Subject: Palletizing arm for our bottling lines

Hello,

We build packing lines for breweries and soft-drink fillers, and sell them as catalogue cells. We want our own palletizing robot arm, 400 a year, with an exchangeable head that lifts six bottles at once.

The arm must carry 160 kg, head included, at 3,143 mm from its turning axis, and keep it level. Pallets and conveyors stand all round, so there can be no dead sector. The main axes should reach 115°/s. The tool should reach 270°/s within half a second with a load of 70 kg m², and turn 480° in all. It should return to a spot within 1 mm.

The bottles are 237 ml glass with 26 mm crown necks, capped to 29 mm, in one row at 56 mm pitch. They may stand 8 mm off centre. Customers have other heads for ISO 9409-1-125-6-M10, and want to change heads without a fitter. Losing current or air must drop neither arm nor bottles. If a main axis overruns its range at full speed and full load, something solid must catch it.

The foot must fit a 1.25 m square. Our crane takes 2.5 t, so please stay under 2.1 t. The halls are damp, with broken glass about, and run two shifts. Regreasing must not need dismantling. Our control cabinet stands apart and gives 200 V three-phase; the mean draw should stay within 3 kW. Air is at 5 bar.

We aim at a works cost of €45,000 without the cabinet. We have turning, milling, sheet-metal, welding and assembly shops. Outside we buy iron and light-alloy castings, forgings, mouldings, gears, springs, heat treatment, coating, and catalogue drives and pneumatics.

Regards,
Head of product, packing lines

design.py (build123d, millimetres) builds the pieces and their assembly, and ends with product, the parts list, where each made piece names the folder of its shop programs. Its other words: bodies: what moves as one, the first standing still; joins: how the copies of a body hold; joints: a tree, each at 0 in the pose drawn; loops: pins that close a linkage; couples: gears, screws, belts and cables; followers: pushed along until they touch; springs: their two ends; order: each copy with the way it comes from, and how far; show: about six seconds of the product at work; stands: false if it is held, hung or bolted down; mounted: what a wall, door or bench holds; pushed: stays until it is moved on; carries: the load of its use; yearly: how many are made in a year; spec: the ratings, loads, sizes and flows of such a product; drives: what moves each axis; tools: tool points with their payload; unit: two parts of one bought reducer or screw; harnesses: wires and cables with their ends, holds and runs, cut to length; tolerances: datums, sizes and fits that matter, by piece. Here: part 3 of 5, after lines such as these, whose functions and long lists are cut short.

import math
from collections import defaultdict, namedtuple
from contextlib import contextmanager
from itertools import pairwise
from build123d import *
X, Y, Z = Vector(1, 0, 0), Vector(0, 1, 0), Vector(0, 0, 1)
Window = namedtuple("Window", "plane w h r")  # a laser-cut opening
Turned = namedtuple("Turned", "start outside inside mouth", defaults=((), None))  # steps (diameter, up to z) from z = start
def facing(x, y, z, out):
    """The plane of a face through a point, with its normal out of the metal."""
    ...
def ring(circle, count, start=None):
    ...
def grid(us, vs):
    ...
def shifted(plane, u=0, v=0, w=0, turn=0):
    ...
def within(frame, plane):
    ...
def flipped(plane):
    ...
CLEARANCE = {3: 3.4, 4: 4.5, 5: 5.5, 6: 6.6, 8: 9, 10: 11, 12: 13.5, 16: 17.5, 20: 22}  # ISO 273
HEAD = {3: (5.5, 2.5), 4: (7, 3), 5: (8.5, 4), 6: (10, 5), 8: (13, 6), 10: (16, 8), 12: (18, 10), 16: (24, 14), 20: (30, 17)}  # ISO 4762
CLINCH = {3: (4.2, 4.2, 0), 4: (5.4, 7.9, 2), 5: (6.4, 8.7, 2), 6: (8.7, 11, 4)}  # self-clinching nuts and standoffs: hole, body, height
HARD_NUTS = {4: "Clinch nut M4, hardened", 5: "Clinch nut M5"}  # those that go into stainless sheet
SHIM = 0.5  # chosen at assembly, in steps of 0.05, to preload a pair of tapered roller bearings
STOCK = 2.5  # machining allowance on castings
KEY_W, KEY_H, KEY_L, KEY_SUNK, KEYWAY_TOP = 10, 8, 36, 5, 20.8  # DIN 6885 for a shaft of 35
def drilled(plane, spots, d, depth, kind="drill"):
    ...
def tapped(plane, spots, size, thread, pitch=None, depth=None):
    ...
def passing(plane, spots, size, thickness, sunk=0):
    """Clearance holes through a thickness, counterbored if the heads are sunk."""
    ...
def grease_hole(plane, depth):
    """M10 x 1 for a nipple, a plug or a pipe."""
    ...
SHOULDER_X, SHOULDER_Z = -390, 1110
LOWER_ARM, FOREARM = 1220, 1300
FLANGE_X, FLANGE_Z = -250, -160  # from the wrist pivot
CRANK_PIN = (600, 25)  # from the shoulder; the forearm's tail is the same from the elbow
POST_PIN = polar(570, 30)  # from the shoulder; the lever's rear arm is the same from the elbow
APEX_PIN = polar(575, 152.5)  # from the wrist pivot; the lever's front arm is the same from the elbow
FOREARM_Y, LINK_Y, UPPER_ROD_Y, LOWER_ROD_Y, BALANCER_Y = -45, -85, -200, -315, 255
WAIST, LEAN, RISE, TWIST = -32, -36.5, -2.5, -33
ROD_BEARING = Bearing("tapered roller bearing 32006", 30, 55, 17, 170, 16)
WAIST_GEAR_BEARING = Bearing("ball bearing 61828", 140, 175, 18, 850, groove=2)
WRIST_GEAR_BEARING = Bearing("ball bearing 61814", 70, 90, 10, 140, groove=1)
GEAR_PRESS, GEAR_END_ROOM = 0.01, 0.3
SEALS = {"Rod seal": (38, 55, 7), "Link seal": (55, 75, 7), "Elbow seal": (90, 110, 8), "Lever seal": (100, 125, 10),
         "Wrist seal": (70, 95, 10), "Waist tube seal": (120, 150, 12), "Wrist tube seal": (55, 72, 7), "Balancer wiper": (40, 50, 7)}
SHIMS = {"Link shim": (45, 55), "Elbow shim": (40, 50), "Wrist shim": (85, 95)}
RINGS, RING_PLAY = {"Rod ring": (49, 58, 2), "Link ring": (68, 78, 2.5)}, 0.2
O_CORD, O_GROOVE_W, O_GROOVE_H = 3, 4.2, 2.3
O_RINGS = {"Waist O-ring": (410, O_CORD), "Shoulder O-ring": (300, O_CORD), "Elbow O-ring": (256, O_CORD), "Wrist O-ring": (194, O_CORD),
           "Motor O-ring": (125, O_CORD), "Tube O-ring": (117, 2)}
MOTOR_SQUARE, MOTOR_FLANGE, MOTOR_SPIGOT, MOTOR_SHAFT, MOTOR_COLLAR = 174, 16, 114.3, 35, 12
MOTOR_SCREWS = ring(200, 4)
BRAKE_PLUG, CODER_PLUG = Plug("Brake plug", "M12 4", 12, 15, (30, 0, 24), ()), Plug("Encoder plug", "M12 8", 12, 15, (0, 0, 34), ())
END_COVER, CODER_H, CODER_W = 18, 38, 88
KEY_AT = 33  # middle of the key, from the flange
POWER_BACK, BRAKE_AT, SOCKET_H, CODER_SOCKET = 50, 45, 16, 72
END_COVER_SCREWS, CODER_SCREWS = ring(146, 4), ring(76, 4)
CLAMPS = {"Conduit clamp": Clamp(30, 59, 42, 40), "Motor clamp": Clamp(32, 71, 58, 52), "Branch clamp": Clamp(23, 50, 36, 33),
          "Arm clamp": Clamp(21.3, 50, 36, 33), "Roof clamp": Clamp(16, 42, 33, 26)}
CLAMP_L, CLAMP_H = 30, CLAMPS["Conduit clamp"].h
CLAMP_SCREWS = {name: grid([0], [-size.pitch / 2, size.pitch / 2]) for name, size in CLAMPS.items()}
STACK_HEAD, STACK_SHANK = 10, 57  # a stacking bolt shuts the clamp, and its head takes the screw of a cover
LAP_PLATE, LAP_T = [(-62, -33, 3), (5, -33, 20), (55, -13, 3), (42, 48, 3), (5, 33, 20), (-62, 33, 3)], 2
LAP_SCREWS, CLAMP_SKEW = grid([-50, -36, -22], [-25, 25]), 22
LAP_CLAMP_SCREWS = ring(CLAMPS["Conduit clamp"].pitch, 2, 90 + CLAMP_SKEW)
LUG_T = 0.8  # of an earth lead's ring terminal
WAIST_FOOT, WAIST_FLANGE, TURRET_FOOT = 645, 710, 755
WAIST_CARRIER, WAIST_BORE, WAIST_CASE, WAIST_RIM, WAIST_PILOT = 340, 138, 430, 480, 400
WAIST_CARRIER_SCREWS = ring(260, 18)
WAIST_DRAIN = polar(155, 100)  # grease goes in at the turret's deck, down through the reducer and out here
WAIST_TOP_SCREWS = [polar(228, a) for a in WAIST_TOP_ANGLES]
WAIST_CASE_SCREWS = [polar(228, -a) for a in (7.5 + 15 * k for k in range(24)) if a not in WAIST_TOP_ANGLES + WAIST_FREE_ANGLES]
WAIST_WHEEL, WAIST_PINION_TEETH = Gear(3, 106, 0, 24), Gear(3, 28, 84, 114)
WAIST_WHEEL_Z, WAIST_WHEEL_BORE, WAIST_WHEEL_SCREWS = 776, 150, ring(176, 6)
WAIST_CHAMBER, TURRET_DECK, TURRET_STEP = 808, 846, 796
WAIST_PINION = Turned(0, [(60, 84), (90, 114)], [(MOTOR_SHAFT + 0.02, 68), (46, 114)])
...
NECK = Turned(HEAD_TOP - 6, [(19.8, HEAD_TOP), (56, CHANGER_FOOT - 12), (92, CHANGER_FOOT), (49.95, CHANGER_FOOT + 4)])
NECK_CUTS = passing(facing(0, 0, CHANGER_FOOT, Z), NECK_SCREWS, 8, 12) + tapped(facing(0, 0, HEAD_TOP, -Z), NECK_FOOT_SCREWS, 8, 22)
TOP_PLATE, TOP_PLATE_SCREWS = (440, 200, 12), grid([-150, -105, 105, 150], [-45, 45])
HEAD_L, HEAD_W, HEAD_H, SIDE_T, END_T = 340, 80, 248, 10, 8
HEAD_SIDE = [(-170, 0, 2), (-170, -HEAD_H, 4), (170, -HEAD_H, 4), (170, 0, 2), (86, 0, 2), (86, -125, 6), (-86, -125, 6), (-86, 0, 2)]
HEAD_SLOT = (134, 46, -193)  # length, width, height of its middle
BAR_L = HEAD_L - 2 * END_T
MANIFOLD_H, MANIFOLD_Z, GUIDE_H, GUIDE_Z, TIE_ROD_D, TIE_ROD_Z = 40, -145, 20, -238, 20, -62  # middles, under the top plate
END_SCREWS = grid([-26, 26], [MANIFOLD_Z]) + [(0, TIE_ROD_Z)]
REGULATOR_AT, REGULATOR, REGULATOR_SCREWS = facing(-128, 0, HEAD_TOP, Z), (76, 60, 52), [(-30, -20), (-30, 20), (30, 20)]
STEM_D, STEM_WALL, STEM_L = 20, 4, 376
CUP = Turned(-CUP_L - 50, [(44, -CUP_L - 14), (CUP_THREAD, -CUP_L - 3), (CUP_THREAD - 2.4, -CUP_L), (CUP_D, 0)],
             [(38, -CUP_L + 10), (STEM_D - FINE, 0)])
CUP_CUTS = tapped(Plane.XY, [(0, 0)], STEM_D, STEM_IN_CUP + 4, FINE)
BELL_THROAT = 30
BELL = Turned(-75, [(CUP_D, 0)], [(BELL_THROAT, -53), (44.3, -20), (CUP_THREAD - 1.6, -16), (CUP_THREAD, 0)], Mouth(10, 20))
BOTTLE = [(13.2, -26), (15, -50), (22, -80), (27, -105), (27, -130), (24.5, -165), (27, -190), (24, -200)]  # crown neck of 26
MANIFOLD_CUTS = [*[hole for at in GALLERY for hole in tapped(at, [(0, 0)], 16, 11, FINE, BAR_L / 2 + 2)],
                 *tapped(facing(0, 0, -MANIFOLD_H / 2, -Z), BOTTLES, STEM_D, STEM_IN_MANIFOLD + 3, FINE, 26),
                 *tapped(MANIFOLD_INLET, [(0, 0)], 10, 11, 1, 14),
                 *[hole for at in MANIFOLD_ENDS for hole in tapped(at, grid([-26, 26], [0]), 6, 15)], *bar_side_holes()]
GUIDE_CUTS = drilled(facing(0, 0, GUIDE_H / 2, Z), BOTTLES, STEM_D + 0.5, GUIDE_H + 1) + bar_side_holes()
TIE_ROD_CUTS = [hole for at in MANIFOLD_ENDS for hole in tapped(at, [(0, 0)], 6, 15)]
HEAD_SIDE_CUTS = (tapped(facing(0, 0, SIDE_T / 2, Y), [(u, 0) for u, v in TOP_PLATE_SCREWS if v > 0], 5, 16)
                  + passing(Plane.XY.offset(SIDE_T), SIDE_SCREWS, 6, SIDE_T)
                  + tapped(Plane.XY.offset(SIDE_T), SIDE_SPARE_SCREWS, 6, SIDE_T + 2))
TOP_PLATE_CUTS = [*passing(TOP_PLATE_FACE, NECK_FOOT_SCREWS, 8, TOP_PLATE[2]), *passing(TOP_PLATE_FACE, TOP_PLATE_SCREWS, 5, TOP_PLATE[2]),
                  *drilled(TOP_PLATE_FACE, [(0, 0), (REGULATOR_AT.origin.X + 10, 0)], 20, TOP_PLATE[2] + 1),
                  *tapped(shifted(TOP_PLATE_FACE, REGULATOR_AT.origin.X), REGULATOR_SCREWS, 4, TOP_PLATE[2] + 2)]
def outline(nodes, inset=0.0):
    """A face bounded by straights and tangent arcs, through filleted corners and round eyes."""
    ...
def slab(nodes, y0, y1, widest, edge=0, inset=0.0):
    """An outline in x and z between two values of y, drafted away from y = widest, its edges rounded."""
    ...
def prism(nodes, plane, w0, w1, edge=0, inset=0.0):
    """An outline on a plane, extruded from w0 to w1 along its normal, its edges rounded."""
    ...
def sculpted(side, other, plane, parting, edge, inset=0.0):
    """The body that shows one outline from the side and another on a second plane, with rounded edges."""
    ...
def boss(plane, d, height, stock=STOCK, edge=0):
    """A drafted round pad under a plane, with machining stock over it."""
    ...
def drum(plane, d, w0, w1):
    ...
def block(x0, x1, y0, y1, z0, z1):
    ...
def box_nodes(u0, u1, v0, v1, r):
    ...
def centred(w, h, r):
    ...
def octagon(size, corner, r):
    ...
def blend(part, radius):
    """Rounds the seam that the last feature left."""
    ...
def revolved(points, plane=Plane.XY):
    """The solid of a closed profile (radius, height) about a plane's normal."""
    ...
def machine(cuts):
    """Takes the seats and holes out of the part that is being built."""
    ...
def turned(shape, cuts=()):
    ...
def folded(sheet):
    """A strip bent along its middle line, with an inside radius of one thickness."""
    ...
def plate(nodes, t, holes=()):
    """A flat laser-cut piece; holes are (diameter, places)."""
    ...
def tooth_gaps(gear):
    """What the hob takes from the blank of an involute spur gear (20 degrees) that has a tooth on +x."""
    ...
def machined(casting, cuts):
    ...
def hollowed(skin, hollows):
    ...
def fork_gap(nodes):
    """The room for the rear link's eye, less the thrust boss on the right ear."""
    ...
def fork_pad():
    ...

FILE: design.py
def rear_link_casting():
    pockets = [LINK_POCKET, [(u, LOWER_ARM - v, r) for u, v, r in LINK_POCKET]]
    with BuildPart() as part:
        add(slab(LINK_SIDE, LINK_Y - LINK_W / 2, LINK_Y + LINK_W / 2, LINK_Y, 4))
        for side in (1, -1):
            mouth = LINK_Y + side * (LINK_W / 2 + 1)
            add([slab(pocket, mouth, LINK_Y + side * LINK_WEB / 2, mouth, 8) for pocket in pockets], mode=Mode.SUBTRACT)
            blend(part, 3)
            add([boss(facing(0, LINK_Y + side * LINK_EYE_W / 2, z, Y * side), 96, 6) for z in (0, LOWER_ARM)])
    return part.part


def make_rear_link():
    return machined(rear_link_casting(), LINK_CUTS)


def forearm_skin():
    with BuildPart() as part:
        add(sculpted(FOREARM_SIDE, FOREARM_PLAN, Plane.XY, FOREARM_Y, 14))
        add([boss(FOREARM_LEFT, 140, 6), boss(FOREARM_RIGHT, 140, 6), fork_pad(), slab(TAIL_STOP, -108, -22, FOREARM_Y, 3)])
        add(slab(THROAT_STOP, *THROAT_STOP_Y, FOREARM_Y, 3))
        add([boss(at, WRIST_COLLAR + 6, 6) for at in NOSE_FACES])
        for at, spots in ((SHELF, SHELF_SCREWS), (SHELF_SLOPE, SHELF_FRONT_SCREWS), (NOSE_GUARD_AT, NOSE_GUARD_SCREWS)):
            add([boss(shifted(at, *spot), 28, 14, 0) for spot in spots])
    return part.part


def forearm_slot(x, w0, w1):
    top = shifted(SHELF_SLOPE, (x - FOREARM_KNEE) / math.cos(math.radians(FOREARM_SLOPE)), FOREARM_Y - SHELF_Y)
    return prism(box_nodes(-SLOT[0] / 2, SLOT[0] / 2, -SLOT[1] / 2, SLOT[1] / 2, 25), top, w0, w1)


def forearm_hollows():
    """The room in the beam and the head with its slots and openings, and the fork of the tail."""
    with BuildPart() as room:
        add(sculpted(FOREARM_SIDE, FOREARM_PLAN, Plane.XY, FOREARM_Y, 6, FOREARM_WALL))
        add(prism(TAIL_GAP, Plane.XZ, -100, 200, inset=-FOREARM_WALL), mode=Mode.SUBTRACT)
        add([drum(facing(-FOREARM, 0, 0, Y), 104, -150, 100), block(-1400, -FOREARM - 10, -150, 100, -100, 100)], mode=Mode.SUBTRACT)
        add([boss(flipped(at).offset(ELBOW_BOSS), 132, 40, 0, 6) for at in (FOREARM_LEFT, FOREARM_RIGHT)], mode=Mode.SUBTRACT)
        add([boss(HEAD_CLAMP, 64, 30, 0), boss(FOREARM_EARTH, 22, 20, 0)], mode=Mode.SUBTRACT)
        add([prism(centred(36, 64, 6), at, -20, 0) for at in (NOSE_CLAMP, ROOF_CLAMP)], mode=Mode.SUBTRACT)
        add([forearm_slot(x, -40, 10) for x in FOREARM_TOP_SLOTS] + [forearm_slot(x - 35, -185, -115) for x in FOREARM_LOW_SLOTS])
        add(prism(NOSE_OPENING, Plane.XZ, -NOSE_OPENING_Y[1], -NOSE_OPENING_Y[0], 8))
        add(prism(box_nodes(-HATCH_OPENING[0] / 2, HATCH_OPENING[0] / 2, -HATCH_OPENING[1] / 2, HATCH_OPENING[1] / 2 - 8, 24), HATCH_AT,
                  -20, 20))
    return [room.part, fork_gap(TAIL_GAP)]


def forearm_casting():
    return hollowed(forearm_skin(), forearm_hollows())


def make_forearm():
    return machined(forearm_casting(), FOREARM_CUTS)


def elbow_lever_casting():
    with BuildPart() as part:
        add(sculpted(LEVER_SIDE, LEVER_PLAN, Plane.XY, LEVER_PARTING, 5))
        add(slab(LEVER_POCKET, LEVER_Y[0] - 1, LEVER_Y[1] - 13, LEVER_Y[0] - 1, 10), mode=Mode.SUBTRACT)
        blend(part, 4)
        add(boss(facing(0, LEVER_HUB[1], 0, Y), 168, 42))
        blend(part, 8)
        add([boss(LEVER_FACE, 228, 6), boss(shifted(LEVER_FACE, LEVER_CLAMP_U), 66, 6), boss(LEVER_REAR_SEAT, 106, 6)])
        add(slab(LEVER_LUG, LEVER_Y[0] + 6, LEVER_Y[1] + 14, LEVER_PARTING, 3))
    return part.part


def make_elbow_lever():
    return machined(elbow_lever_casting(), LEVER_CUTS)


def rod_casting(y, length, pockets):
    """An I-section between two bearing eyes."""
    with BuildPart() as part:
        add(slab(box_nodes(-ROD_DEPTH / 2, ROD_DEPTH / 2, 0, length, 8), y - ROD_W / 2, y + ROD_W / 2, y, 2))
        for side in (1, -1):
            mouth = y + side * (ROD_W / 2 + 1)
            add([slab(box_nodes(9 - ROD_DEPTH / 2, ROD_DEPTH / 2 - 9, *span, 9), mouth, y + side * ROD_WEB / 2, mouth, 5)
                 for span in pockets], mode=Mode.SUBTRACT)
            blend(part, 2)
        add([boss(facing(0, y + side * ROD_EYE_W / 2, z, Y * side), ROD_EYE, ROD_EYE_W / 2) for z in (0, length) for side in (1, -1)])
    return part.part


def lower_rod_casting():
    return rod_casting(LOWER_ROD_Y, LOWER_ARM, LOWER_ROD_POCKETS)


def upper_rod_casting():
    return rod_casting(UPPER_ROD_Y, FOREARM, UPPER_ROD_POCKETS)


def make_lower_rod():
    return machined(lower_rod_casting(), LOWER_ROD_CUTS)


def make_upper_rod():
    return machined(upper_rod_casting(), UPPER_ROD_CUTS)

def wrist_housing_casting():
    with BuildPart() as part:
        # triangular frame with its ribbed wall and front strut
        add(slab(WRIST_FRAME, *FRAME_Y, WRIST_PARTING, 5))
        add([prism(window, Plane.XZ, 100, 200) for window in WRIST_WINDOWS], mode=Mode.SUBTRACT)
        blend(part, 5)
        extrude(WRIST_PAD_AT.offset(-5) * outline(centred(*WRIST_PAD, 4)), 5, taper=5)
        add(slab(WRIST_WALL, *WRIST_WALL_Y, WRIST_WALL_Y[1], 4))
        add([slab(pocket, WRIST_WALL_Y[0] - 1, FRAME_Y[0] - 1, WRIST_WALL_Y[0] - 1, 6) for pocket in WRIST_WALL_POCKETS],
            mode=Mode.SUBTRACT)
        with BuildPart():
            add(prism(STRUT, STRUT_AT, -4, 16, 5))
            add(prism(STRUT_WINDOW, STRUT_AT, -10, 20), mode=Mode.SUBTRACT)
        add([boss(APEX_SEAT, 108, 10), boss(flipped(APEX_SEAT).offset(APEX_W), 118, 26, 0, 6)])
        add(revolved([(24, 1), (27, -5), (46, -5), (51, 1)], flipped(APEX_SEAT).offset(APEX_W)), mode=Mode.SUBTRACT)
        # ears and the right arm
        add(slab(WRIST_ARM, *WRIST_ARM_Y, WRIST_ARM_Y[0] + 10, 5))
        add(slab(WRIST_ARM_POCKET, WRIST_ARM_Y[1] + 1, WRIST_ARM_Y[0] + 16, WRIST_ARM_Y[1] + 1, 5), mode=Mode.SUBTRACT)
        add([boss(at, WRIST_EAR - 2, abs(at.origin.Y - inner)) for at, inner in zip(WRIST_EARS, WRIST_FORK)])
        # gear housing, motor stand and the ledge for the cable clamps
        add(prism(WRIST_FLOOR, Plane.XY, -81, -63, 4))
        add([boss(WRIST_UNDER, WRIST_RING, WRIST_DECK - WRIST_FOOT), boss(UNION_AT, 110, 24)])
        add(boss(flipped(WRIST_MOTOR_AT).offset(88), 134, 70, 0, 8))
        add(prism(octagon(180, 14, 8), WRIST_MOTOR_AT, -33, STOCK, 2))
        add([boss(WRIST_VENT, 36, 30, 0, 3), prism(WRIST_RIB, Plane.YZ, FLANGE_X - 56, FLANGE_X - 44, 2)])
        add(prism(box_nodes(-18, 18, -32, 32, 6), WRIST_LEDGE, -34, 0, 2))
        add(drum(WRIST_MOTOR_AT, 104, -76, 10), mode=Mode.SUBTRACT)
    return part.part


def make_wrist_housing():
    return machined(wrist_housing_casting(), WRIST_CUTS)


def balancer_eye_casting():
    return slab(BALANCER_EYE, -EYE_W / 2, EYE_W / 2, 0, 3)


def make_balancer_eye():
    return machined(balancer_eye_casting(), EYE_CUTS)


def balancer_rod_eye_casting():
    return slab(BALANCER_ROD_EYE, -EYE_W / 2, EYE_W / 2, 0, 3)


def make_balancer_rod_eye():
    return machined(balancer_rod_eye_casting(), ROD_EYE_CUTS)


# ================================================================ gears
def pinion(blank, gear):
    with BuildPart() as part:
        add(turned(blank))
        add(tooth_gaps(gear), mode=Mode.SUBTRACT)
        with BuildSketch():
            Rectangle(KEYWAY_TOP, KEY_W, align=(Align.MIN, Align.CENTER))
        extrude(amount=blank.inside[0][1], mode=Mode.SUBTRACT)
    return part.part


def make_waist_pinion():
    return pinion(WAIST_PINION, WAIST_PINION_TEETH)


def make_wrist_pinion():
    return pinion(WRIST_PINION, WRIST_PINION_TEETH)


def make_waist_centre_gear():
    with BuildPart() as part:
        with BuildSketch():
            Circle(WAIST_WHEEL.module * (WAIST_WHEEL.teeth + 2) / 2)
        extrude(amount=WAIST_WHEEL.z1)
        machine(WAIST_WHEEL_CUTS)
        add(tooth_gaps(WAIST_WHEEL), mode=Mode.SUBTRACT)
    return part.part


def make_wrist_centre_gear():
    with BuildPart() as part:
        add(turned(WRIST_WHEEL_BLANK, WRIST_WHEEL_CUTS))
        add(tooth_gaps(WRIST_WHEEL), mode=Mode.SUBTRACT)
    return part.part


# ================================================================ turned pieces
def make_waist_cable_tube():
    return turned(WAIST_TUBE, WAIST_TUBE_CUTS)


def make_bell_mouth():
    return turned(BELL_MOUTH, BELL_MOUTH_CUTS)


def make_cable_bush():
    return turned(CABLE_BUSH)


def make_wrist_cable_tube():
    return turned(WRIST_TUBE, WRIST_TUBE_CUTS)


def make_shaft_washer():
    return turned(SHAFT_WASHER)


def make_rod_pin():
    return turned(ROD_PIN, ROD_PIN_CUTS)


def make_lever_pin():
    return turned(LEVER_PIN, ROD_PIN_CUTS)


def make_rod_cap():
    return turned(ROD_CAP, ROD_CAP_CUTS)


def make_link_pin():
    return turned(LINK_PIN, LINK_PIN_CUTS + LINK_PIN_TIP)


def make_link_spacer():
    return turned(LINK_SPACER)


def make_elbow_shaft():
    return turned(ELBOW_SHAFT, ELBOW_SHAFT_CUTS)


def make_elbow_stub_shaft():
    return turned(ELBOW_STUB, ELBOW_STUB_CUTS)


def make_elbow_spacer():
    return turned(ELBOW_SPACER)


def make_elbow_retainer():
    return turned(ELBOW_RETAINER, ELBOW_RETAINER_CUTS)


def make_wrist_sleeve():
    return turned(WRIST_SLEEVE)


def make_wrist_shaft():
    return turned(WRIST_SHAFT)


def make_wrist_cap():
    return turned(WRIST_CAP, WRIST_CAP_CUTS)


def make_upper_trunnion():
    return turned(UPPER_TRUNNION, UPPER_TRUNNION_CUTS)


def make_lower_trunnion():
    return turned(LOWER_TRUNNION, LOWER_TRUNNION_CUTS)


def make_trunnion_cap():
    return turned(TRUNNION_CAP, TRUNNION_CAP_CUTS)


def make_balancer_head():
    return turned(CAN_HEAD, CAN_HEAD_CUTS)


def make_balancer_cover():
    return turned(CAN_COVER, CAN_COVER_CUTS)


def make_spring_plate():
    return turned(PISTON, PISTON_VENTS)


def make_tool_adapter():
    return turned(ADAPTER, ADAPTER_CUTS)


def make_head_neck():
    return turned(NECK, NECK_CUTS)


def make_cup():
    return turned(CUP, CUP_CUTS)


def make_centring_bell():
    return turned(BELL)


# ================================================================ sawn pieces
def make_balancer_can():
    with BuildPart() as part:
        with BuildSketch(Plane.XY.offset(CAN_END)):
            Circle(CAN_D / 2)
            Circle(CAN_BORE / 2, mode=Mode.SUBTRACT)
        extrude(amount=CAN_TOP - CAN_END)
        machine(CAN_CUTS)
    return part.part


def make_balancer_rod():
    with BuildPart() as part:
        with BuildSketch():
            Circle(PISTON_ROD_D / 2)
        extrude(amount=PISTON_ROD_L)
        machine(PISTON_ROD_CUTS)
    return part.part


def make_spring_guide():
    return machined(sleeve(*SPRING_GUIDE[:2], 0, SPRING_GUIDE[2]), SPRING_GUIDE_CUTS)


def make_stop_block():
    with BuildPart() as part:
        with BuildSketch():
            Rectangle(*STOP_BLOCK[:2])
        extrude(amount=STOP_BLOCK[2])
        machine(STOP_BLOCK_CUTS)
    return part.part


def make_stop_dog():
    return machined(plate(STOP_DOG, STOP_DOG_W), STOP_DOG_CUTS)


def make_buffer_post():
    with BuildPart() as part:
        with BuildSketch():
            Circle(BUFFER_D / 2)
        extrude(amount=BUFFER_POST_H)
        machine(BUFFER_POST_CUTS)
    return part.part


def make_crush_tube():
    with BuildPart() as part:
        with BuildSketch():
            RectangleRounded(CRUSH_TUBE, CRUSH_TUBE, 2 * CRUSH_WALL)
            RectangleRounded(CRUSH_TUBE - 2 * CRUSH_WALL, CRUSH_TUBE - 2 * CRUSH_WALL, CRUSH_WALL, mode=Mode.SUBTRACT)
        extrude(amount=CRUSH_L)
        machine(CRUSH_CUTS)
    return part.part


def make_manifold():
    with BuildPart() as part:
        Box(BAR_L, HEAD_W, MANIFOLD_H)
        machine(MANIFOLD_CUTS)
    return part.part


def make_stem_guide():
    with BuildPart() as part:
        Box(BAR_L, HEAD_W, GUIDE_H)
        machine(GUIDE_CUTS)
    return part.part


def make_head_tie_rod():
    with BuildPart() as part:
        with BuildSketch(Plane.YZ):
            Circle(TIE_ROD_D / 2)
        extrude(amount=BAR_L / 2, both=True)
        machine(TIE_ROD_CUTS)
    return part.part


def make_stem():
    with BuildPart() as part:
        with BuildSketch():
            Circle(STEM_D / 2)
            Circle(STEM_D / 2 - STEM_WALL, mode=Mode.SUBTRACT)
        extrude(amount=STEM_L)
    return part.part


# ================================================================ sheet and plate
def make_connector_panel():
    return folded(PANEL)


def make_cable_hanger():
    return folded(HANGER)


def make_post_cover():
    return folded(POST_COVER)


def make_cable_guard():
    return folded(GUARD)


def make_rod_cover():
    return folded(ROD_COVER)


def make_lever_hood():
    return folded(HOOD)


def make_equipment_shelf():
    return folded(SHELF_SHEET)


def make_interface_box():
    return folded(BOX)


def make_box_lid():
    return folded(lid(BOX_CASE))


def make_connector_box_lid():
    return folded(lid(PANEL_CASE))


def case_side(case):
    return plate(box_nodes(-case.length / 2, case.length / 2, 0, case.height, 2 * case.t), case.t)


def make_interface_box_side():
    return case_side(BOX_CASE)


def make_connector_box_side():
    return case_side(PANEL_CASE)


def case_gasket(case):
    sheet = plate(centred(case.length, case.width, 3), GASKET_T, [(CLEARANCE[4], case.screws)])
    return machined(sheet, [Window(Plane.XY.offset(GASKET_T), case.length - 2 * LID_FLANGE, case.width - GASKET_W, 5)])


def make_box_gasket():
    return case_gasket(BOX_CASE)


def make_connector_box_gasket():
    return case_gasket(PANEL_CASE)


def stop_cover_blank():
    with BuildPart() as part:
        add(plate(centred(*STOP_COVER[:2], 10), STOP_COVER[2]))
        with BuildSketch():
            RectangleRounded(*STOP_SLOT, 4)
        extrude(amount=STOP_COVER[2], mode=Mode.SUBTRACT)
    return part.part


def make_stop_cover():
    return machined(stop_cover_blank(), STOP_COVER_CUTS)


def make_nose_guard():
    return folded(NOSE_GUARD)


def make_valve_shield():
    return folded(SHIELD)


def make_wrist_guard():
    return folded(WRIST_GUARD)


def make_forearm_hatch():
    return plate(box_nodes(-HATCH[0] / 2, HATCH[0] / 2, -HATCH[1] / 2, HATCH[1] / 2, 8), HATCH[2], [(CLEARANCE[6], HATCH_SCREWS)])


def make_lever_plate():
    return plate(LEVER_PLATE, LEVER_PLATE_T, [(LEVER_PLATE_HOLE, [(0, 0)]), (CLEARANCE[6], LEVER_PLATE_HOLES)])


def make_lap_plate():
    return plate(LAP_PLATE, LAP_T, [(CLEARANCE[4], LAP_SCREWS), (CLEARANCE[6], LAP_CLAMP_SCREWS)])


def make_gland_plate():
    return plate(centred(*GLAND_PLATE, 6), PANEL_T, [(TRUNK_THREAD + 0.5, [(0, 0)]), (CLEARANCE[4], GLAND_PLATE_SCREWS)])


def make_gland_plate_gasket():
    sheet = plate(centred(*GLAND_PLATE, 6), GASKET_T, [(CLEARANCE[4], GLAND_PLATE_SCREWS)])
    return machined(sheet, [Window(Plane.XY.offset(GASKET_T), *TRUNK_WINDOW, 8)])


def make_hood_side():
    return plate(HOOD_SIDE, HOOD.t)


def make_rod_cover_side():
    return plate(ROD_COVER_SIDE, ROD_COVER.t)


def make_head_top_plate():
    length, width, t = TOP_PLATE
    return machined(plate(box_nodes(-length / 2, length / 2, -width / 2, width / 2, 6), t), TOP_PLATE_CUTS)


def make_head_side_plate():
    with BuildPart() as part:
        add(plate(HEAD_SIDE, SIDE_T))
        with BuildSketch():
            with Locations((0, HEAD_SLOT[2])):
                SlotOverall(*HEAD_SLOT[:2])
        extrude(amount=SIDE_T, mode=Mode.SUBTRACT)
        machine(HEAD_SIDE_CUTS)
    return part.part


def make_head_end_plate():
    return plate(box_nodes(0.5 - HEAD_W / 2, HEAD_W / 2 - 0.5, -HEAD_H, -1, 2), END_T, [(CLEARANCE[6], END_SCREWS)])


# ================================================================ bought parts
def sleeve(bore, outside, z0, z1):
    with BuildPart() as part:
        with BuildSketch(Plane.XY.offset(z0)):
            Circle(outside / 2)
            if bore:
                Circle(bore / 2, mode=Mode.SUBTRACT)
        extrude(amount=z1 - z0)
    return part.part


def hexagon(flats, z0, z1):
    with BuildPart() as part:
        with BuildSketch(Plane.XY.offset(z0)):
            RegularPolygon(flats / 2, 6, major_radius=False)
        extrude(amount=z1 - z0)
    return part.part


def built(solids, less=()):
    with BuildPart() as part:
        add(list(solids))
        if less:
            add(list(less), mode=Mode.SUBTRACT)
    return part.part


def make_screw(size, length):
    head, key = HEAD[size]
    r, edge = size / 2, size / 10
    shape = revolved([(0, -length), (r - edge, -length), (r, edge - length), (r, 0), (head / 2, 0), (head / 2, size - edge),
                      (head / 2 - edge, size), (0, size)])
    return built([shape], [hexagon(key, 0.45 * size, size)])


def make_bearing_ring(bearing, inner):
    """One ring with its half of the rolling elements. A row of balls is a ridge that runs in the outer ring's groove"""
    pitch, w = (bearing.bore + bearing.outside) / 4, bearing.width
    edge, side = (bearing.bore / 2, -1) if inner else (bearing.outside / 2, 1)
    low, high = (pitch + side * 0.01 + end * (w / 2 - 1.5) * math.tan(math.radians(bearing.taper)) for end in (-1, 1))
    balls = [(low + bearing.groove, w / 2)] if bearing.groove else []
    return built([revolved([(edge, 0), (low + side * 1.2, 0), (low, 1.5), *balls, (high, w - 1.5), (high + side * 1.2, w), (edge, w)])])


def make_seal(name):
    bore, outside, w = SEALS[name]
    r, big = bore / 2, outside / 2
    return built([revolved([(big, 0), (big, w), (r + 1, w), (r, w - 2), (r, 1), (r + 2, 1), (r + 2.5, w - 2), (big - 2, w - 2),
                            (big - 2, 0)])])


def make_shim(name):
    bore, outside = SHIMS[name]
    return sleeve(bore + 0.1, outside - 0.1, 0, SHIM)


def make_retaining_ring(name):
    bore, outside, t = RINGS[name]
    return built([sleeve(bore, outside, 0, t)], [block(0, outside, -5, 5, 0, t)])


def make_o_ring(name):
    bore, cord = O_RINGS[name]
    with BuildPart() as part:
        Torus((bore + cord) / 2, cord / 2)
    return part.part


def o_groove(name, z0):
    middle = sum(O_RINGS[name])
    return sleeve(middle - O_GROOVE_W, middle + O_GROOVE_W, z0, z0 + O_GROOVE_H)


def make_lock_nut():
    with BuildPart() as part:
        with BuildSketch():
            Circle(22.5)
            Circle(15, mode=Mode.SUBTRACT)
            with PolarLocations(22.5, 4):
                Rectangle(4, 5, mode=Mode.SUBTRACT)
        extrude(amount=7)
    return part.part


def motor_sockets(motor):
    """The mouths of the power and the brake socket."""
    return [facing(0, -MOTOR_SQUARE / 2 - SOCKET_H, z, -Y) for z in (motor.length - POWER_BACK, BRAKE_AT)]


def make_motor_stator(motor):
    power, brake = motor_sockets(motor)
    with BuildPart() as part:
        add(prism(octagon(MOTOR_SQUARE, 10, 4), Plane.XY, 0, 58))
        with BuildSketch(Plane.XY.offset(MOTOR_FLANGE)):
            with PolarLocations(117, 4, 45):
                Rectangle(60, 90)
        extrude(amount=50, mode=Mode.SUBTRACT)
        add(prism(octagon(MOTOR_SQUARE - 6, 50, 4), Plane.XY, 50, motor.length - 12))
        add(prism(octagon(MOTOR_SQUARE, 51, 4), Plane.XY, motor.length - 22, motor.length, 2))
        add([sleeve(0, MOTOR_SPIGOT, -5, 0), drum(power, motor.plug.thread, -20, 0), drum(brake, 12, -20, 0),
             prism(centred(motor.plug.thread + 12, motor.plug.thread + 12, 3), power, -20, -12)])
        add([sleeve(0, 40.1, -5, 30), sleeve(0, 110, 24, motor.length - 62), sleeve(0, 140, motor.length - 56, motor.length - 12),
             sleeve(0, 30.1, 30, motor.length)], mode=Mode.SUBTRACT)
        add(o_groove("Motor O-ring", 0), mode=Mode.SUBTRACT)
        machine(passing(Plane.XY.offset(MOTOR_FLANGE), MOTOR_SCREWS, 12, MOTOR_FLANGE))
    return part.part

def shaft_end_hole(motor):
    return tapped(facing(0, 0, -motor.shaft, -Z), [(0, 0)], 8, 19)


def make_motor_rotor(motor):
    with BuildPart() as part:
        add([sleeve(0, MOTOR_SHAFT, -motor.shaft, 0), sleeve(0, 40, -MOTOR_COLLAR, 30), sleeve(0, 108, 25, motor.length - 63),
             sleeve(0, 30, 30, motor.length - 1)])
        with BuildSketch(Plane((MOTOR_SHAFT / 2 - KEY_SUNK, 0, -KEY_AT), x_dir=Z, z_dir=X)):
            SlotOverall(KEY_L, KEY_W)
        extrude(amount=KEY_H, mode=Mode.SUBTRACT)
        machine(shaft_end_hole(motor))
    return part.part


def make_key():
    with BuildPart() as part:
        with BuildSketch():
            SlotOverall(KEY_L, KEY_W)
        extrude(amount=KEY_H)
    return part.part


def sunk_head(size):
    """The gap round a sunk cap screw's head, and its socket."""
    d, key = HEAD[size]
    return built([sleeve(d, d + 3, -size, 0), hexagon(key, -size / 2, 0)])


def make_motor_end_cover():
    head = sunk_head(6)
    with BuildPart() as part:
        add(prism(octagon(MOTOR_SQUARE, 51, 8), Plane.XY, 0, END_COVER))
        fillet(part.faces().sort_by(Axis.Z)[-1].edges(), 5)
        with Locations(*[(*spot, END_COVER) for spot in END_COVER_SCREWS]):
            add(head, mode=Mode.SUBTRACT)
    return part.part


CODER_MOUTH = facing(0, -CODER_SOCKET, 20, -Y)


def make_encoder():
    head = sunk_head(4)
    with BuildPart() as part:
        add(prism(octagon(CODER_W, 22, 10), Plane.XY, 0, CODER_H - 6))
        fillet(part.faces().sort_by(Axis.Z)[-1].edges(), 5)
        add([prism(box_nodes(-32, 32, -20, 20, 6), Plane.XY, 20, CODER_H, 3), prism(box_nodes(-34, 34, -62, -30, 4), Plane.XY, 4, 30, 2),
             drum(CODER_MOUTH, 12, -14, 0)])
        with Locations(*[(*spot, CODER_H - 6) for spot in CODER_SCREWS]):
            add(head, mode=Mode.SUBTRACT)
    return part.part


def make_plug(plug):
    """A round plug with its coupling nut, straight or angled."""
    thread, d, exit = plug.thread, plug.d, plug.exit
    body = [sleeve(0, d + 3, -8, 10), sleeve(0, d, 0, exit[2] + (d / 2 if exit[0] else 0))]
    return built(body + ([drum(facing(0, 0, exit[2], X), d - 3, 0, exit[0])] if exit[0] else []), [sleeve(0, thread, -8, 0)])


def outlet_hole(drive):
    return grease_hole(grease_outlet(drive), (drive.pilot - drive.carrier) / 2 + 1)


def make_side_reducer_case(drive):
    body = [sleeve(drive.carrier + 0.1, drive.pilot, 15 - drive.output, CASE_FLANGE + 5),
            sleeve(drive.pilot - 1, drive.rim - 2, 0, CASE_FLANGE)]
    case = built(body, [o_groove(f"{drive.name} O-ring", CASE_FLANGE + 5 - O_GROOVE_H)])
    return machined(case, passing(Plane.XY.offset(CASE_FLANGE), drive.case_screws, 12, CASE_FLANGE) + outlet_hole(drive))


def make_side_reducer_carrier(drive):
    top = CASE_FLANGE + 4
    carrier = built([sleeve(0, drive.carrier, -drive.output, top)], [sleeve(0, 57, -2, top), sleeve(0, 31, -62, 0)])
    return machined(carrier, passing(Plane.XY.offset(top), drive.output_screws, 16, top + drive.output)
                    + drilled(Plane.XY.offset(top), drive.output_screws, 26, top + drive.output - OUTPUT_GRIP, "flat"))


def make_input_gear():
    """Keyed on the motor shaft and held by a draw screw; z from the motor's flange."""
    body = [sleeve(0, 56, -90, -MOTOR_COLLAR), sleeve(0, 30, -INPUT_GEAR_L, -90)]
    gear = built(body, [sleeve(0, MOTOR_SHAFT + 0.02, -81, 0), block(0, KEYWAY_TOP, -KEY_W / 2, KEY_W / 2, -70, 0)])
    return machined(gear, passing(facing(0, 0, -INPUT_GEAR_L, -Z), [(0, 0)], 8, 70, 8))


WAIST_CASE_THREADS = tapped(facing(0, 0, TURRET_FOOT, Z), WAIST_TOP_SCREWS, 12, 30)
WAIST_DRAIN_AT = facing(*WAIST_DRAIN, WAIST_FOOT, -Z)
WAIST_CARRIER_THREADS = (tapped(facing(0, 0, WAIST_FOOT, -Z), WAIST_CARRIER_SCREWS, 16, 28)
                         + tapped(facing(0, 0, WAIST_FOOT, -Z), WAIST_TUBE_SCREWS, 6, 12) + grease_hole(WAIST_DRAIN_AT, 100))
WAIST_SUN_THREADS = tapped(facing(0, 0, WAIST_WHEEL_Z, Z), WAIST_WHEEL_SCREWS, 8, 17)
WRIST_CARRIER_THREADS = tapped(facing(0, 0, 0, -Z), TOOL_SCREWS, 10, 20)
WRIST_SUN_THREADS = tapped(facing(0, 0, WRIST_WHEEL_Z, Z), WRIST_WHEEL_SCREWS, 6, 15)


def make_waist_reducer_case():
    bore = WAIST_CARRIER + 0.1
    body = [sleeve(bore, WAIST_CASE, WAIST_FOOT + 10, WAIST_FLANGE), sleeve(bore, WAIST_RIM, WAIST_FLANGE, TURRET_FOOT),
            sleeve(bore, WAIST_PILOT, TURRET_FOOT, TURRET_FOOT + 6)]
    case = built(body, [o_groove("Waist O-ring", TURRET_FOOT - O_GROOVE_H)])
    return machined(case, passing(facing(0, 0, WAIST_FLANGE, -Z), WAIST_CASE_SCREWS, 12, TURRET_FOOT - WAIST_FLANGE) + WAIST_CASE_THREADS)


def make_waist_reducer_carrier():
    return machined(built([sleeve(120.1, WAIST_CARRIER, WAIST_FOOT, TURRET_FOOT - 10)],
                          [sleeve(0, WAIST_BORE, WAIST_FOOT + 20, TURRET_FOOT)]), WAIST_CARRIER_THREADS)


def make_waist_reducer_input():
    steps = [(WAIST_BORE - 0.1, TURRET_FOOT - 9), (200, WAIST_WHEEL_Z), (WAIST_WHEEL_BORE, WAIST_CHAMBER),
             (WAIST_GEAR_BEARING.bore + GEAR_PRESS, WAIST_CHAMBER + 17)]
    return turned(Turned(WAIST_FLANGE, steps, [(124, WAIST_CHAMBER + 17)]), WAIST_SUN_THREADS)


def zero_tick(d, z0, z1):
    """The lines on flange and case meet when the fourth axis is at zero"""
    return block(-d / 2 - 1, 0.5 - d / 2, -0.25, 0.25, z0, z1)


def make_wrist_reducer_case():
    bore = TOOL_FLANGE + 0.1
    case = built([sleeve(bore, WRIST_CASE, -50, 20), sleeve(bore, WRIST_RIM, 0, 10)],
                 [o_groove("Wrist O-ring", 0), zero_tick(WRIST_CASE, 11, 20)])
    return machined(case, passing(Plane.XY.offset(10), WRIST_CASE_SCREWS, 8, 10))


def make_wrist_reducer_flange():
    carrier = built([sleeve(WRIST_TUBE_SEAT, TOOL_FLANGE, 0, 80)],
                    [sleeve(0, TOOL_PILOT, 0, 8), sleeve(0, 69, 0, 12), sleeve(0, 68, 55, 80), zero_tick(TOOL_FLANGE, 0, 10)])
    return machined(carrier, WRIST_CARRIER_THREADS + drilled(facing(0, 0, 0, -Z), TOOL_DOWEL, 10.02, 14, "ream"))


def make_wrist_reducer_input():
    steps = [(67.9, FLANGE_Z + 81), (120, WRIST_WHEEL_Z), (80, WRIST_CHAMBER - 2), (76, WRIST_CHAMBER),
             (WRIST_GEAR_BEARING.bore + GEAR_PRESS, WRIST_CHAMBER + 9)]
    return turned(Turned(FLANGE_Z + 58, steps, [(58, WRIST_CHAMBER + 9)]), WRIST_SUN_THREADS)


def make_diamond_pin():
    """A dowel whose free end is relieved on two sides, so that it clocks the flange and leaves the centring to the pilot."""
    with BuildPart() as part:
        add(turned(DIAMOND_PIN))
        with BuildSketch():
            Rectangle(14, 14)
            Polygon((0, 6.5), (-4, 0), (0, -6.5), (4, 0), mode=Mode.SUBTRACT)
        extrude(amount=DIAMOND_PIN.outside[-1][1], mode=Mode.SUBTRACT)
    return part.part


def make_buffer(d, h, stud, stud_length):
    with BuildPart() as part:
        add(sleeve(0, d, 0, h))
        fillet(part.edges().sort_by(Axis.Z)[-1], d / 13)
        add(sleeve(0, stud, -stud_length, 0))
    return part.part


def make_horn_buffer():
    length, width, height = HORN_BUFFER
    with BuildPart() as part:
        add(plate(centred(length, width, 4), height))
        fillet(part.faces().sort_by(Axis.Z)[-1].edges(), 2)
        machine(passing(Plane.XY.offset(height), HORN_SCREWS, 6, height, height - HORN_PLATE_T))
    return part.part


def make_stud():
    pins = [facing(0, 0, ROD_PIN_Z, X), facing(0, 0, ROD_EYE_FOOT - EYE_PIN_Z, Y)]
    return built([sleeve(0, STUD_D, -STUD_IN, STUD_IN)], [drum(at, LOCK_PIN[0], -STUD_D, STUD_D) for at in pins])


def make_stacking_bolt():
    return built([hexagon(11, 0, STACK_HEAD), sleeve(0, 6, -STACK_SHANK, 0)], [sleeve(0, 6, 2, STACK_HEAD)])


def make_grease_pipe():
    return built([sleeve(6, 10, -7, 0), sleeve(6, 14, 0, OUTLET_L)],
                 [sleeve(0, 10, OUTLET_L - 10, OUTLET_L), hexagon(7, OUTLET_L - 18, OUTLET_L - 10)])


def make_grease_nipple():
    return built([sleeve(0, 10, -6, 0), hexagon(11, 0, 4), revolved([(0, 4), (2.5, 4), (2.5, 7), (3.25, 9), (2, 11.5), (0, 11.5)])])


def make_socket_plug(size, length):
    return built([sleeve(0, size, -length, 0)], [hexagon(size / 2, -min(length - 3, size / 2), 0)])


def make_clamp(name):
    clamp = CLAMPS[name]
    holes = [drum(facing(0, side * clamp.pitch / 2, 0, Z), CLEARANCE[6], 0, clamp.h) for side in (1, -1)]
    shell = prism(box_nodes(-CLAMP_L / 2, CLAMP_L / 2, -clamp.w / 2, clamp.w / 2, 4), Plane.XY, 0, clamp.h)
    return built([shell], [drum(facing(0, 0, clamp.h / 2, X), clamp.bore, -CLAMP_L, CLAMP_L), *holes])


def make_arm_plug():
    r = ARM_HOLE / 2 - 1.5
    ribs = [p for z in (0, -5) for p in ((r + 1.5 + ARM_PLUG_RIB, z), (r + 1.5 + ARM_PLUG_RIB, z - 1.5), (r, z - 4), (r, z - 5))]
    return built([revolved([(0, 0), *ribs, (r - 4, -10), (r - 4, -3), (0, -3)])])


def make_grommet():
    bore, groove, rim = GROMMET_BORE / 2, HANGER_HOLE / 2, HANGER_HOLE / 2 + 5
    return built([revolved([(bore, -5), (rim, -5), (rim, -1.5), (groove, -1.5), (groove, 1.5), (rim, 1.5), (rim, 5), (bore, 5)])])


def make_panel_socket():
    body = [prism(box_nodes(-21.5, 21.5, -70, 70, 4), Plane.XY, 0, 5), prism(box_nodes(-20, 20, -59, 59, 5), Plane.XY, 5, 28),
            prism(box_nodes(-17, 17, -55, 55, 3), Plane.XY, -18, 0)]
    return machined(built(body, [block(-16, 16, -54, 54, 14, 28)]), passing(Plane.XY.offset(5), SOCKET_SCREWS, 4, 5))


def make_battery_box():
    body = [prism(box_nodes(-42, 42, -84, 84, 5), Plane.XY, 0, 5), prism(box_nodes(-40, 40, -68, 68, 8), Plane.XY, 1, 46, 3),
            sleeve(0, 12, -14, 0)]
    return machined(built(body), passing(Plane.XY.offset(5), BATTERY_SCREWS, 4, 5))


def make_bulkhead(bore):
    """A feed-through with an M16 x 1.5 body, for a cable, a plug or a hose."""
    return built([sleeve(0, 16, -12, 0), hexagon(20, 0, 5), sleeve(0, 18, 5, 20)], [sleeve(0, bore, -12, 20)] if bore else [])


def make_trunk_gland():
    return built([sleeve(0, TRUNK_THREAD, -14, 0), hexagon(TRUNK_FLATS, 0, 8), sleeve(0, 66, 8, 36)], [sleeve(0, TRUNK_BORE, -14, 36)])


def make_nut(flats, thread, h):
    return built([hexagon(flats, 0, h)], [sleeve(0, thread, 0, h)])


def make_earth_bar():
    w, length, t = EARTH_BAR
    ways = [EARTH_MIDDLE + EARTH_PITCH * (k - (EARTH_WAYS - 1) / 2) for k in range(EARTH_WAYS)]
    return built([block(-w / 2, w / 2, -12, length - 12, 0, t), *[drum(facing(0, y, t, Z), 8, 0, 5) for y in ways]], [sleeve(0, 8.4, 0, t)])


UNION_FLANGE = 6
# three hoses, then two plugs
UNION_INLETS = [facing(-UNION_D / 2 - 8, y, z, -X) for y, z in grid([12], [24, 41, 58]) + grid([-8], [30, 52])]
UNION_OUTLETS = [facing(*spot, -UNION_L - 8, -Z) for spot in ring(31, 5)]


def make_guide_ring():
    """Split, so that it spreads over the spring plate's rim and closes in the groove."""
    return built([sleeve(*GUIDE_RING[:2], 0, GUIDE_RING[2])], [block(0, CAN_D / 2, -4, 4, 0, GUIDE_RING[2])])


def make_union_stator():
    body = [prism(centred(104, 56, 12), Plane.XY, 0, UNION_FLANGE), prism(centred(UNION_D, UNION_D, 4), Plane.XY, 1, 68, 2),
            sleeve(0, 30, -60, 0), sleeve(0, 36, -60, -50), *[drum(at, 12, -10, 0) for at in UNION_INLETS]]
    return machined(built(body), passing(Plane.XY.offset(UNION_FLANGE), UNION_SCREWS, 6, UNION_FLANGE))


def make_union_rotor():
    with BuildPart() as part:
        with BuildSketch(Plane.XY.offset(-9)):
            Circle(27)
            Rectangle(60, TUBE_NOTCH[0] - 0.2, mode=Mode.INTERSECT)
        extrude(amount=6)
        add([sleeve(0, UNION_D, -UNION_L, -0.1), *[drum(at, 12, -10, 0) for at in UNION_OUTLETS]])
        add([sleeve(0, 30.1, -60.1, 0), sleeve(0, 36.1, -60.1, -49.97)], mode=Mode.SUBTRACT)
    return part.part


def make_board():
    return plate(box_nodes(-BOARD_L / 2, BOARD_L / 2, -BOARD_W / 2, BOARD_W / 2, 2), BOARD_T, [(3.2, BOARD_SCREWS)])


def make_standoff():
    return sleeve(3, CLINCH[3][0], 0, BOX_T + STANDOFF)


def make_clinch_nut(size):
    shank, body, height = CLINCH[size]
    return built([sleeve(size, shank, -0.9, 0), sleeve(size, body, 0, height)])


VALVE_PORTS = [facing(u, VALVE[1] / 2 + 14, 44, Y) for u in (-25, 0, 25)]
VALVE_SOCKET, VALVE_INLET = facing(-VALVE[0] / 2 - 2, 0, 20, -X), facing(0, 0, -22, -Z)


def make_valve_block():
    length, width, height = VALVE
    body = [block(-length / 2, length / 2, -width / 2 - 14, width / 2 + 14, 0, 5), block(-36, 36, -width / 2, width / 2, 5, 30)]
    body += ([block(u - 11, u + 11, -width / 2, width / 2, 30, height) for u in (-25, 0, 25)]
             + [drum(at, 12, -26, 0) for at in (*VALVE_PORTS, VALVE_SOCKET, VALVE_INLET)])
    return machined(built(body), passing(Plane.XY.offset(5), VALVE_SCREWS, 4, 5))


CHANGER_PORTS = [facing(122, v, -96, X) for v in (-18, 46, 8)]  # lock, release and grip
CHANGER_SOCKETS = [facing(104, v, -119, X) for v in (-4, 22)]
TOOL_PORT, TOOL_SOCKET = facing(140, -20, CHANGER_FOOT - 8, -Z), facing(-84, 0, CHANGER_FOOT + 4, -Z)
CHANGER_THREADS = tapped(facing(0, 0, CHANGER_FOOT, -Z), NECK_SCREWS, 8, 17)


def make_changer_master():
    body = [sleeve(0, CHANGER_D, MASTER_FOOT, -ADAPTER_H), sleeve(0, 69.95, -ADAPTER_H, 4 - ADAPTER_H),
            sleeve(0, 56, MASTER_FOOT - 20, MASTER_FOOT)]
    body += [block(58, 102, -34, 34, MASTER_FOOT + 1, -ADAPTER_H - 1), block(-98, -58, -30, 30, MASTER_FOOT + 1, -ADAPTER_H - 12)]
    body += [drum(at, 12, -22, 0) for at in CHANGER_PORTS[::2] + CHANGER_SOCKETS]
    # bridge for a cable tie
    body += [block(0, 40, -91, -88, -100, -88), block(0, 3, -88, -60, -100, -88), block(37, 40, -88, -45, -100, -88)]
    return machined(built(body), passing(facing(0, 0, MASTER_FOOT, -Z), CHANGER_SCREWS, 8, 45, 29))


def make_changer_stand_valve():
    """It vents the release line until the tool stand's cam presses its plunger, so that no signal can drop the head"""
    return built([block(66, 102, 34, 58, -116, -ADAPTER_H - 1), drum(CHANGER_PORTS[1], 12, -22, 0),
                  drum(facing(84, 46, -116, -Z), 8, 0, 14)])


def make_changer_tool_plate():
    body = [sleeve(0, CHANGER_D, CHANGER_FOOT, MASTER_FOOT), block(50, 66, -34, 34, CHANGER_FOOT + 2, MASTER_FOOT - 8)]
    body += [block(-98, -58, -30, 30, CHANGER_FOOT + 14, MASTER_FOOT - 1), drum(TOOL_SOCKET, 12, -12, 0)]
    tool_plate = built(body, [sleeve(0, 56, MASTER_FOOT - 21, MASTER_FOOT), sleeve(0, 50, CHANGER_FOOT, CHANGER_FOOT + 5)])
    return machined(tool_plate, CHANGER_THREADS + drilled(facing(0, 0, CHANGER_FOOT, -Z), CHANGER_SCREWS, 15, 35, "flat"))


def make_changer_air_module():
    return built([block(66, 154, -34, 34, CHANGER_FOOT + 2, MASTER_FOOT - 8), drum(TOOL_PORT, 14, -12, 0)])


REGULATOR_IN, REGULATOR_OUT, REGULATOR_SOCKET = facing(30, -14, 24, X), facing(10, 0, -16, -Z), facing(0, 8, REGULATOR[2], Z)


def make_regulator():
    length, width, height = REGULATOR
    body = [block(-length / 2, length / 2, -width / 2, width / 2, 0, 5),
            prism(box_nodes(-22, 22, -width / 2, width / 2, 4), Plane.XY, 1, height, 2)]
    return machined(built(body + [drum(REGULATOR_IN, 14, -10, 0), drum(REGULATOR_OUT, 14, -18, 0)]),
                    passing(Plane.XY.offset(5), REGULATOR_SCREWS, 4, 5))


def make_air_fitting():
    return built([sleeve(0, 10, -5, 0), hexagon(14, 0, 6), sleeve(0, 13, 6, 18)], [sleeve(0, 6, -5, 18)])


def make_cuff():
    """A rubber cuff in a stiff, closed sleeve, as the air presses it onto the bottle's neck; let down, it is as wide as its mouth."""
    return built([revolved([(BELL_THROAT / 2 + 0.5, 0), (22, 0), (22, 3.5), (16.5, 3.5), (16.5, 34), (0, 34), (0, 30), (13, 30), (13, 5)])])


def make_bottle():
    with BuildPart() as part:
        with BuildSketch(Plane.XZ):
            with BuildLine():
                hollow = [(r - 3.5, z) for r, z in BOTTLE[:-1]]
                Polyline(hollow[0], (hollow[0][0], 0), (BOTTLE[0][0], 0), BOTTLE[0])
                Spline(*BOTTLE)
                Polyline(BOTTLE[-1], (0, BOTTLE[-1][1]), (0, hollow[-1][1]), hollow[-1])
                Spline(*hollow)
            make_face()
        revolve(axis=Axis.Z)
    return part.part


# ================================================================ where the links stand
SHOULDER = Vector(SHOULDER_X, 0, SHOULDER_Z)
LEANING, RISING = Rot(0, -LEAN, 0), Rot(0, RISE, 0)


def point(frame, x=0, y=0, z=0):
    return (frame * Pos(x, y, z)).position


ELBOW = point(Pos(SHOULDER) * LEANING, z=LOWER_ARM)
WRIST = point(Pos(ELBOW) * RISING, -FOREARM)
CRANK_END = point(RISING, CRANK_PIN[0], 0, CRANK_PIN[1])
POST_ARM, APEX_ARM = Vector(POST_PIN[0], 0, POST_PIN[1]), Vector(APEX_PIN[0], 0, APEX_PIN[1])
BALANCER_TOP, BALANCER_FOOT = ELBOW + Y * BALANCER_Y, SHOULDER + Vector(0, BALANCER_Y, BALANCER_RISE)
BALANCER_L = (BALANCER_TOP - BALANCER_FOOT).length
BALANCER_UP = (BALANCER_TOP - BALANCER_FOOT) / BALANCER_L
PISTON_ROD_FOOT = -BALANCER_L - ROD_EYE_FOOT
PISTON_Z = PISTON_ROD_FOOT + PISTON_ROD_L - PISTON_SOCKET
SPRING_FITTED = PISTON_Z - SPRING_FLOOR

FRAMES = {
    "base": Rot(0, 0, -WAIST), "turret": Location(), "lower arm": Pos(SHOULDER) * LEANING, "crank": Pos(SHOULDER) * RISING,
    "rear link": Pos(SHOULDER + CRANK_END) * LEANING, "forearm": Pos(ELBOW) * RISING, "lever": Pos(ELBOW),
    "lower rod": Pos(SHOULDER + POST_ARM) * LEANING, "upper rod": Pos(ELBOW + APEX_ARM) * Rot(0, RISE - 90, 0), "wrist": Pos(WRIST),
    "tool": Pos(WRIST + Vector(FLANGE_X, 0, FLANGE_Z)) * Rot(0, 0, TWIST),
    "balancer can": Pos(BALANCER_TOP) * Rot(0, math.degrees(math.atan2(BALANCER_UP.X, BALANCER_UP.Z)), 0)}
FRAMES["balancer rod"] = FRAMES["balancer can"]


def coil(spring):
    return sleeve(spring.outer - 2 * spring.wire, spring.outer, 0, SPRING_FITTED)


def make_outer_spring():
    return coil(OUTER_SPRING)


def make_middle_spring():
    return coil(MIDDLE_SPRING)


def make_inner_spring():
    return coil(INNER_SPRING)


# ================================================================ copies, in the order of assembly
PLACES, BODIES, JOINS, ORDER = defaultdict(list), defaultdict(list), [], [[]]


def on(body, plane=Plane.XY):
    """A plane of a link, in the product's frame."""
    return Plane(FRAMES[body] * plane.location)


def copy(piece, body, plane):
    PLACES[piece].append(plane.location)
    BODIES[body].append(f"{piece}-{len(PLACES[piece])}")
    return BODIES[body][-1]


def step(copies, way, travel):
    ORDER[-1].append({"put": copies, "from": list(way), "travel": travel} if ORDER[-1] else {"put": copies})


def put(piece, body, plane=None, travel=150, way=None, join=None):
    """Fits one copy; it comes along its plane's normal unless another way is given."""
    plane = plane or on(body)
    name = copy(piece, body, plane)
    step([name], way or plane.z_dir, travel)
    if join:
        JOINS.append([name, *join])
    return name


def put_each(piece, body, plane, spots, travel=60, way=None):
    names = [copy(piece, body, shifted(plane, *spot)) for spot in spots]
    step(names, way or plane.z_dir, travel)
    return names


def from_the_side(lift, *reach):
    """The last step comes in along reach, and only then onto its place."""
    if reach[0]:
        ORDER[-1][-1] = {"put": ORDER[-1][-1]["put"], "path": [list(move) for move in (lift, *reach)]}


def screws(size, length, body, plane, spots=((0, 0),), reach=None, travel=20, locked=False):
    """Drives cap screws of class 12.9, with thread lock on all that moves; under an overhang they come from the side, along reach."""
    put_each(f"Screw M{size}x{length}" + (", thread lock" if locked or body != "base" else ""), body, plane, spots, length + travel)
    from_the_side(plane.z_dir * (length + 5), reach)


@contextmanager
def aside(name, way, travel):
    """What is put inside is built on the bench, and then fitted as one."""
    ORDER.append([])
    yield
    steps = ORDER.pop()
    ORDER[-1] += [{"group": name, "steps": steps}, {"put": ["@" + name], "from": list(way), "travel": travel}]


def bearing(piece, plane, housing, outer_body, inner_body, travel=150):
    """Gives the inner ring; the outer one is pressed into housing, or slides if none is named."""
    rings = [copy(f"{piece} outer ring", outer_body, plane), copy(f"{piece} inner ring", inner_body, plane)]
    step(rings, plane.z_dir, travel)
    if housing:
        JOINS.append([rings[0], housing, "press"])
    return rings[1]


def seal(piece, body, plane, housing, lip_out=False):
    """The lip points into the bore, or out of its mouth. Seals are drawn at their nominal size, and sold 0.3 over it"""
    put(piece, body, flipped(plane.offset(SEALS[piece][2])) if lip_out else plane, way=plane.z_dir, join=(housing, "press"))


def retaining_ring(piece, body, shoulder, housing):
    put(piece, body, shoulder.offset(-RINGS[piece][2]), 60, join=(housing, "snap"))


def o_ring(piece, body, floor, way):
    put(piece, body, floor.offset(O_CORD / 2), way=way)


def clinch_nuts(size, sheet, t, body, face, spots, reach=None, hard=False):
    """Presses nuts into the far side of a sheet."""
    pressed(sheet, put_each(HARD_NUTS[size] if hard else f"Clinch nut M{size}", body, flipped(face).offset(t), spots, 8))
    from_the_side(-face.z_dir * 8, reach)


def grease_ports(body, inlet, outlet):
    put("Grease nipple", body, inlet, 60)
    put("Grease plug", body, outlet, 60)


def pressed(host, names):
    JOINS.extend([name, host, "press"] for name in names)


MOTORS, PLUGS = {}, {}


def servo_motor(axis, motor, body, plane, key_angle=0, end_cover=False):
    """One bought motor with its key and O-ring; gives the plane of its shaft."""
    shaft, top = shifted(plane, turn=key_angle), plane.offset(motor.length + END_COVER * end_cover)
    parts = [copy(f"{motor.name} stator", body, plane), copy(f"{motor.name} rotor", f"{axis} rotor", shaft),
             copy(f"{motor.name} encoder", body, top), copy(f"{motor.name} brake", body, plane.offset(motor.length - 56))]
    step(parts + [copy(f"{motor.name} end cover", body, plane.offset(motor.length)) for _ in range(end_cover)], plane.z_dir, 300)
    put("Key", f"{axis} rotor", Plane(shaft.from_local_coords((MOTOR_SHAFT / 2 - KEY_SUNK, 0, -KEY_AT)), x_dir=shaft.z_dir,
                                      z_dir=shaft.x_dir))
    o_ring("Motor O-ring", body, flipped(plane.offset(O_GROOVE_H)), -plane.z_dir)
    MOTORS[axis] = (body, parts, motor, [within(plane, at) for at in motor_sockets(motor)] + [within(top, CODER_MOUTH)])
    return shaft


def pinion_on(piece, axis, motor, shaft):
    put(piece, f"{axis} rotor", flipped(shaft).offset(MOTOR_COLLAR))
    end = flipped(shaft).offset(motor.shaft + 1)
    put("Shaft washer", f"{axis} rotor", end)
    screws(8, 20, f"{axis} rotor", end.offset(SHAFT_WASHER.outside[0][1]))


def plug_in(axis, turns):
    body, parts, motor, mouths = MOTORS[axis]
    for kind, plug, mouth, turn in zip(("power", "brake", "encoder"), (motor.plug, BRAKE_PLUG, CODER_PLUG), mouths, (*turns, 0)):
        plane = shifted(mouth, turn=turn)
        PLUGS[f"{axis} {kind}"] = (plug, parts[2 if kind == "encoder" else 0], put(plug.name, body, plane, 20), plane)


HOLDS, BONDS = {}, {}


def bond(body, plane, length):
    """The screw of a link's earth lead, on a spot that is masked bare; the lead leaves against the plane's x."""
    screws(6, length, body, plane.offset(LUG_T))
    BONDS[body] = (BODIES[body][-1], plane)


def clamp(name, piece, body, plane, covered=False):
    size = CLAMPS[piece]
    HOLDS[name] = {"by": put(piece, body, plane), "at": list(plane.offset(size.h / 2).origin), "along": list(plane.x_dir)}
    if covered:
        put_each("Stacking bolt", body, plane.offset(size.h), CLAMP_SCREWS[piece], 80)
    else:
        screws(6, (size.h + 14) // 5 * 5, body, plane.offset(size.h), CLAMP_SCREWS[piece], travel=150 if name in ("nose", "roof") else 20)


def weld_sides(strip, side_piece, sheet, body, plane):
    """Closes a bent strip with two flat sides, TIG welded along its edges."""
    for side in (1, -1):
        at = Plane(plane.from_local_coords((0, side * (sheet.width + sheet.t) / 2 + sheet.t / 2)), x_dir=plane.x_dir, z_dir=-plane.y_dir)
        put(side_piece, body, at, way=plane.y_dir * side, join=(strip, "weld"))


def duct(piece, side_piece, sheet, body, plane, laps=()):
    with aside(piece.lower(), plane.z_dir, 150):
        strip = put(piece, body, plane)
        for at in laps:
            clinch_nuts(4, strip, sheet.t, body, at, LAP_SCREWS)
        weld_sides(strip, side_piece, sheet, body, plane)


def lap_plate(body, plane, turned_over):
    put("Lap plate", body, flipped(plane.offset(LAP_T)) if turned_over else plane, way=plane.z_dir)
    screws(4, 8, body, plane.offset(LAP_T), LAP_SCREWS)


def shut(piece, gasket, case, body, top, reach=None):
    """Screws a lid onto a box, and squeezes its gasket by a third."""
    with aside(piece.lower(), top.z_dir, 100):
        cover = put(piece, body, shifted(top, w=GASKET_GAP, turn=90))
        put(gasket, body, top.offset(GASKET_GAP - GASKET_T), 40, -top.z_dir, (cover, "glue"))
    from_the_side(top.z_dir * 30, reach)
    screws(4, 12, body, top.offset(GASKET_GAP + LID_T), case.screws, locked=True)


def rod_pin(body, plane):
    put("Rod pin", body, plane)
    screws(6, 16, body, plane.offset(PIN_FLANGE - 6.5), ROD_PIN_SCREWS)


def rod_eye(rod, body, cap, pin_body):
    """The two bearings and the seal of a levelling rod's eye; cap is the face that the cap closes."""
    back = flipped(cap).offset(ROD_EYE_W)
    for at in (cap, back):
        retaining_ring("Rod ring", body, at.offset(-ROD_SEAT), rod)
        bearing("Rod bearing", at.offset(-ROD_SEAT), rod, body, pin_body)
    seal("Rod seal", body, back.offset(-SEALS["Rod seal"][2]), rod, lip_out=True)  # spent grease lifts the lip


def close_eye(body, cap, pin_body):
    """The nut slides the outer cone along its pin, to a preload of 1 kN."""
    put("Lock nut", pin_body, cap.offset(ROD_BEARING.width - ROD_SEAT), 40)
    put("Rod cap", body, cap, 40)
    screws(5, 12, body, cap.offset(3), ROD_CAP_SCREWS)
    put("Grease nipple", body, cap.offset(ROD_CAP.outside[-1][1]), 60)  # it feeds both bearings in turn


# pedestal
put("Pedestal", "base")
stop = on("base", STOP_AT)
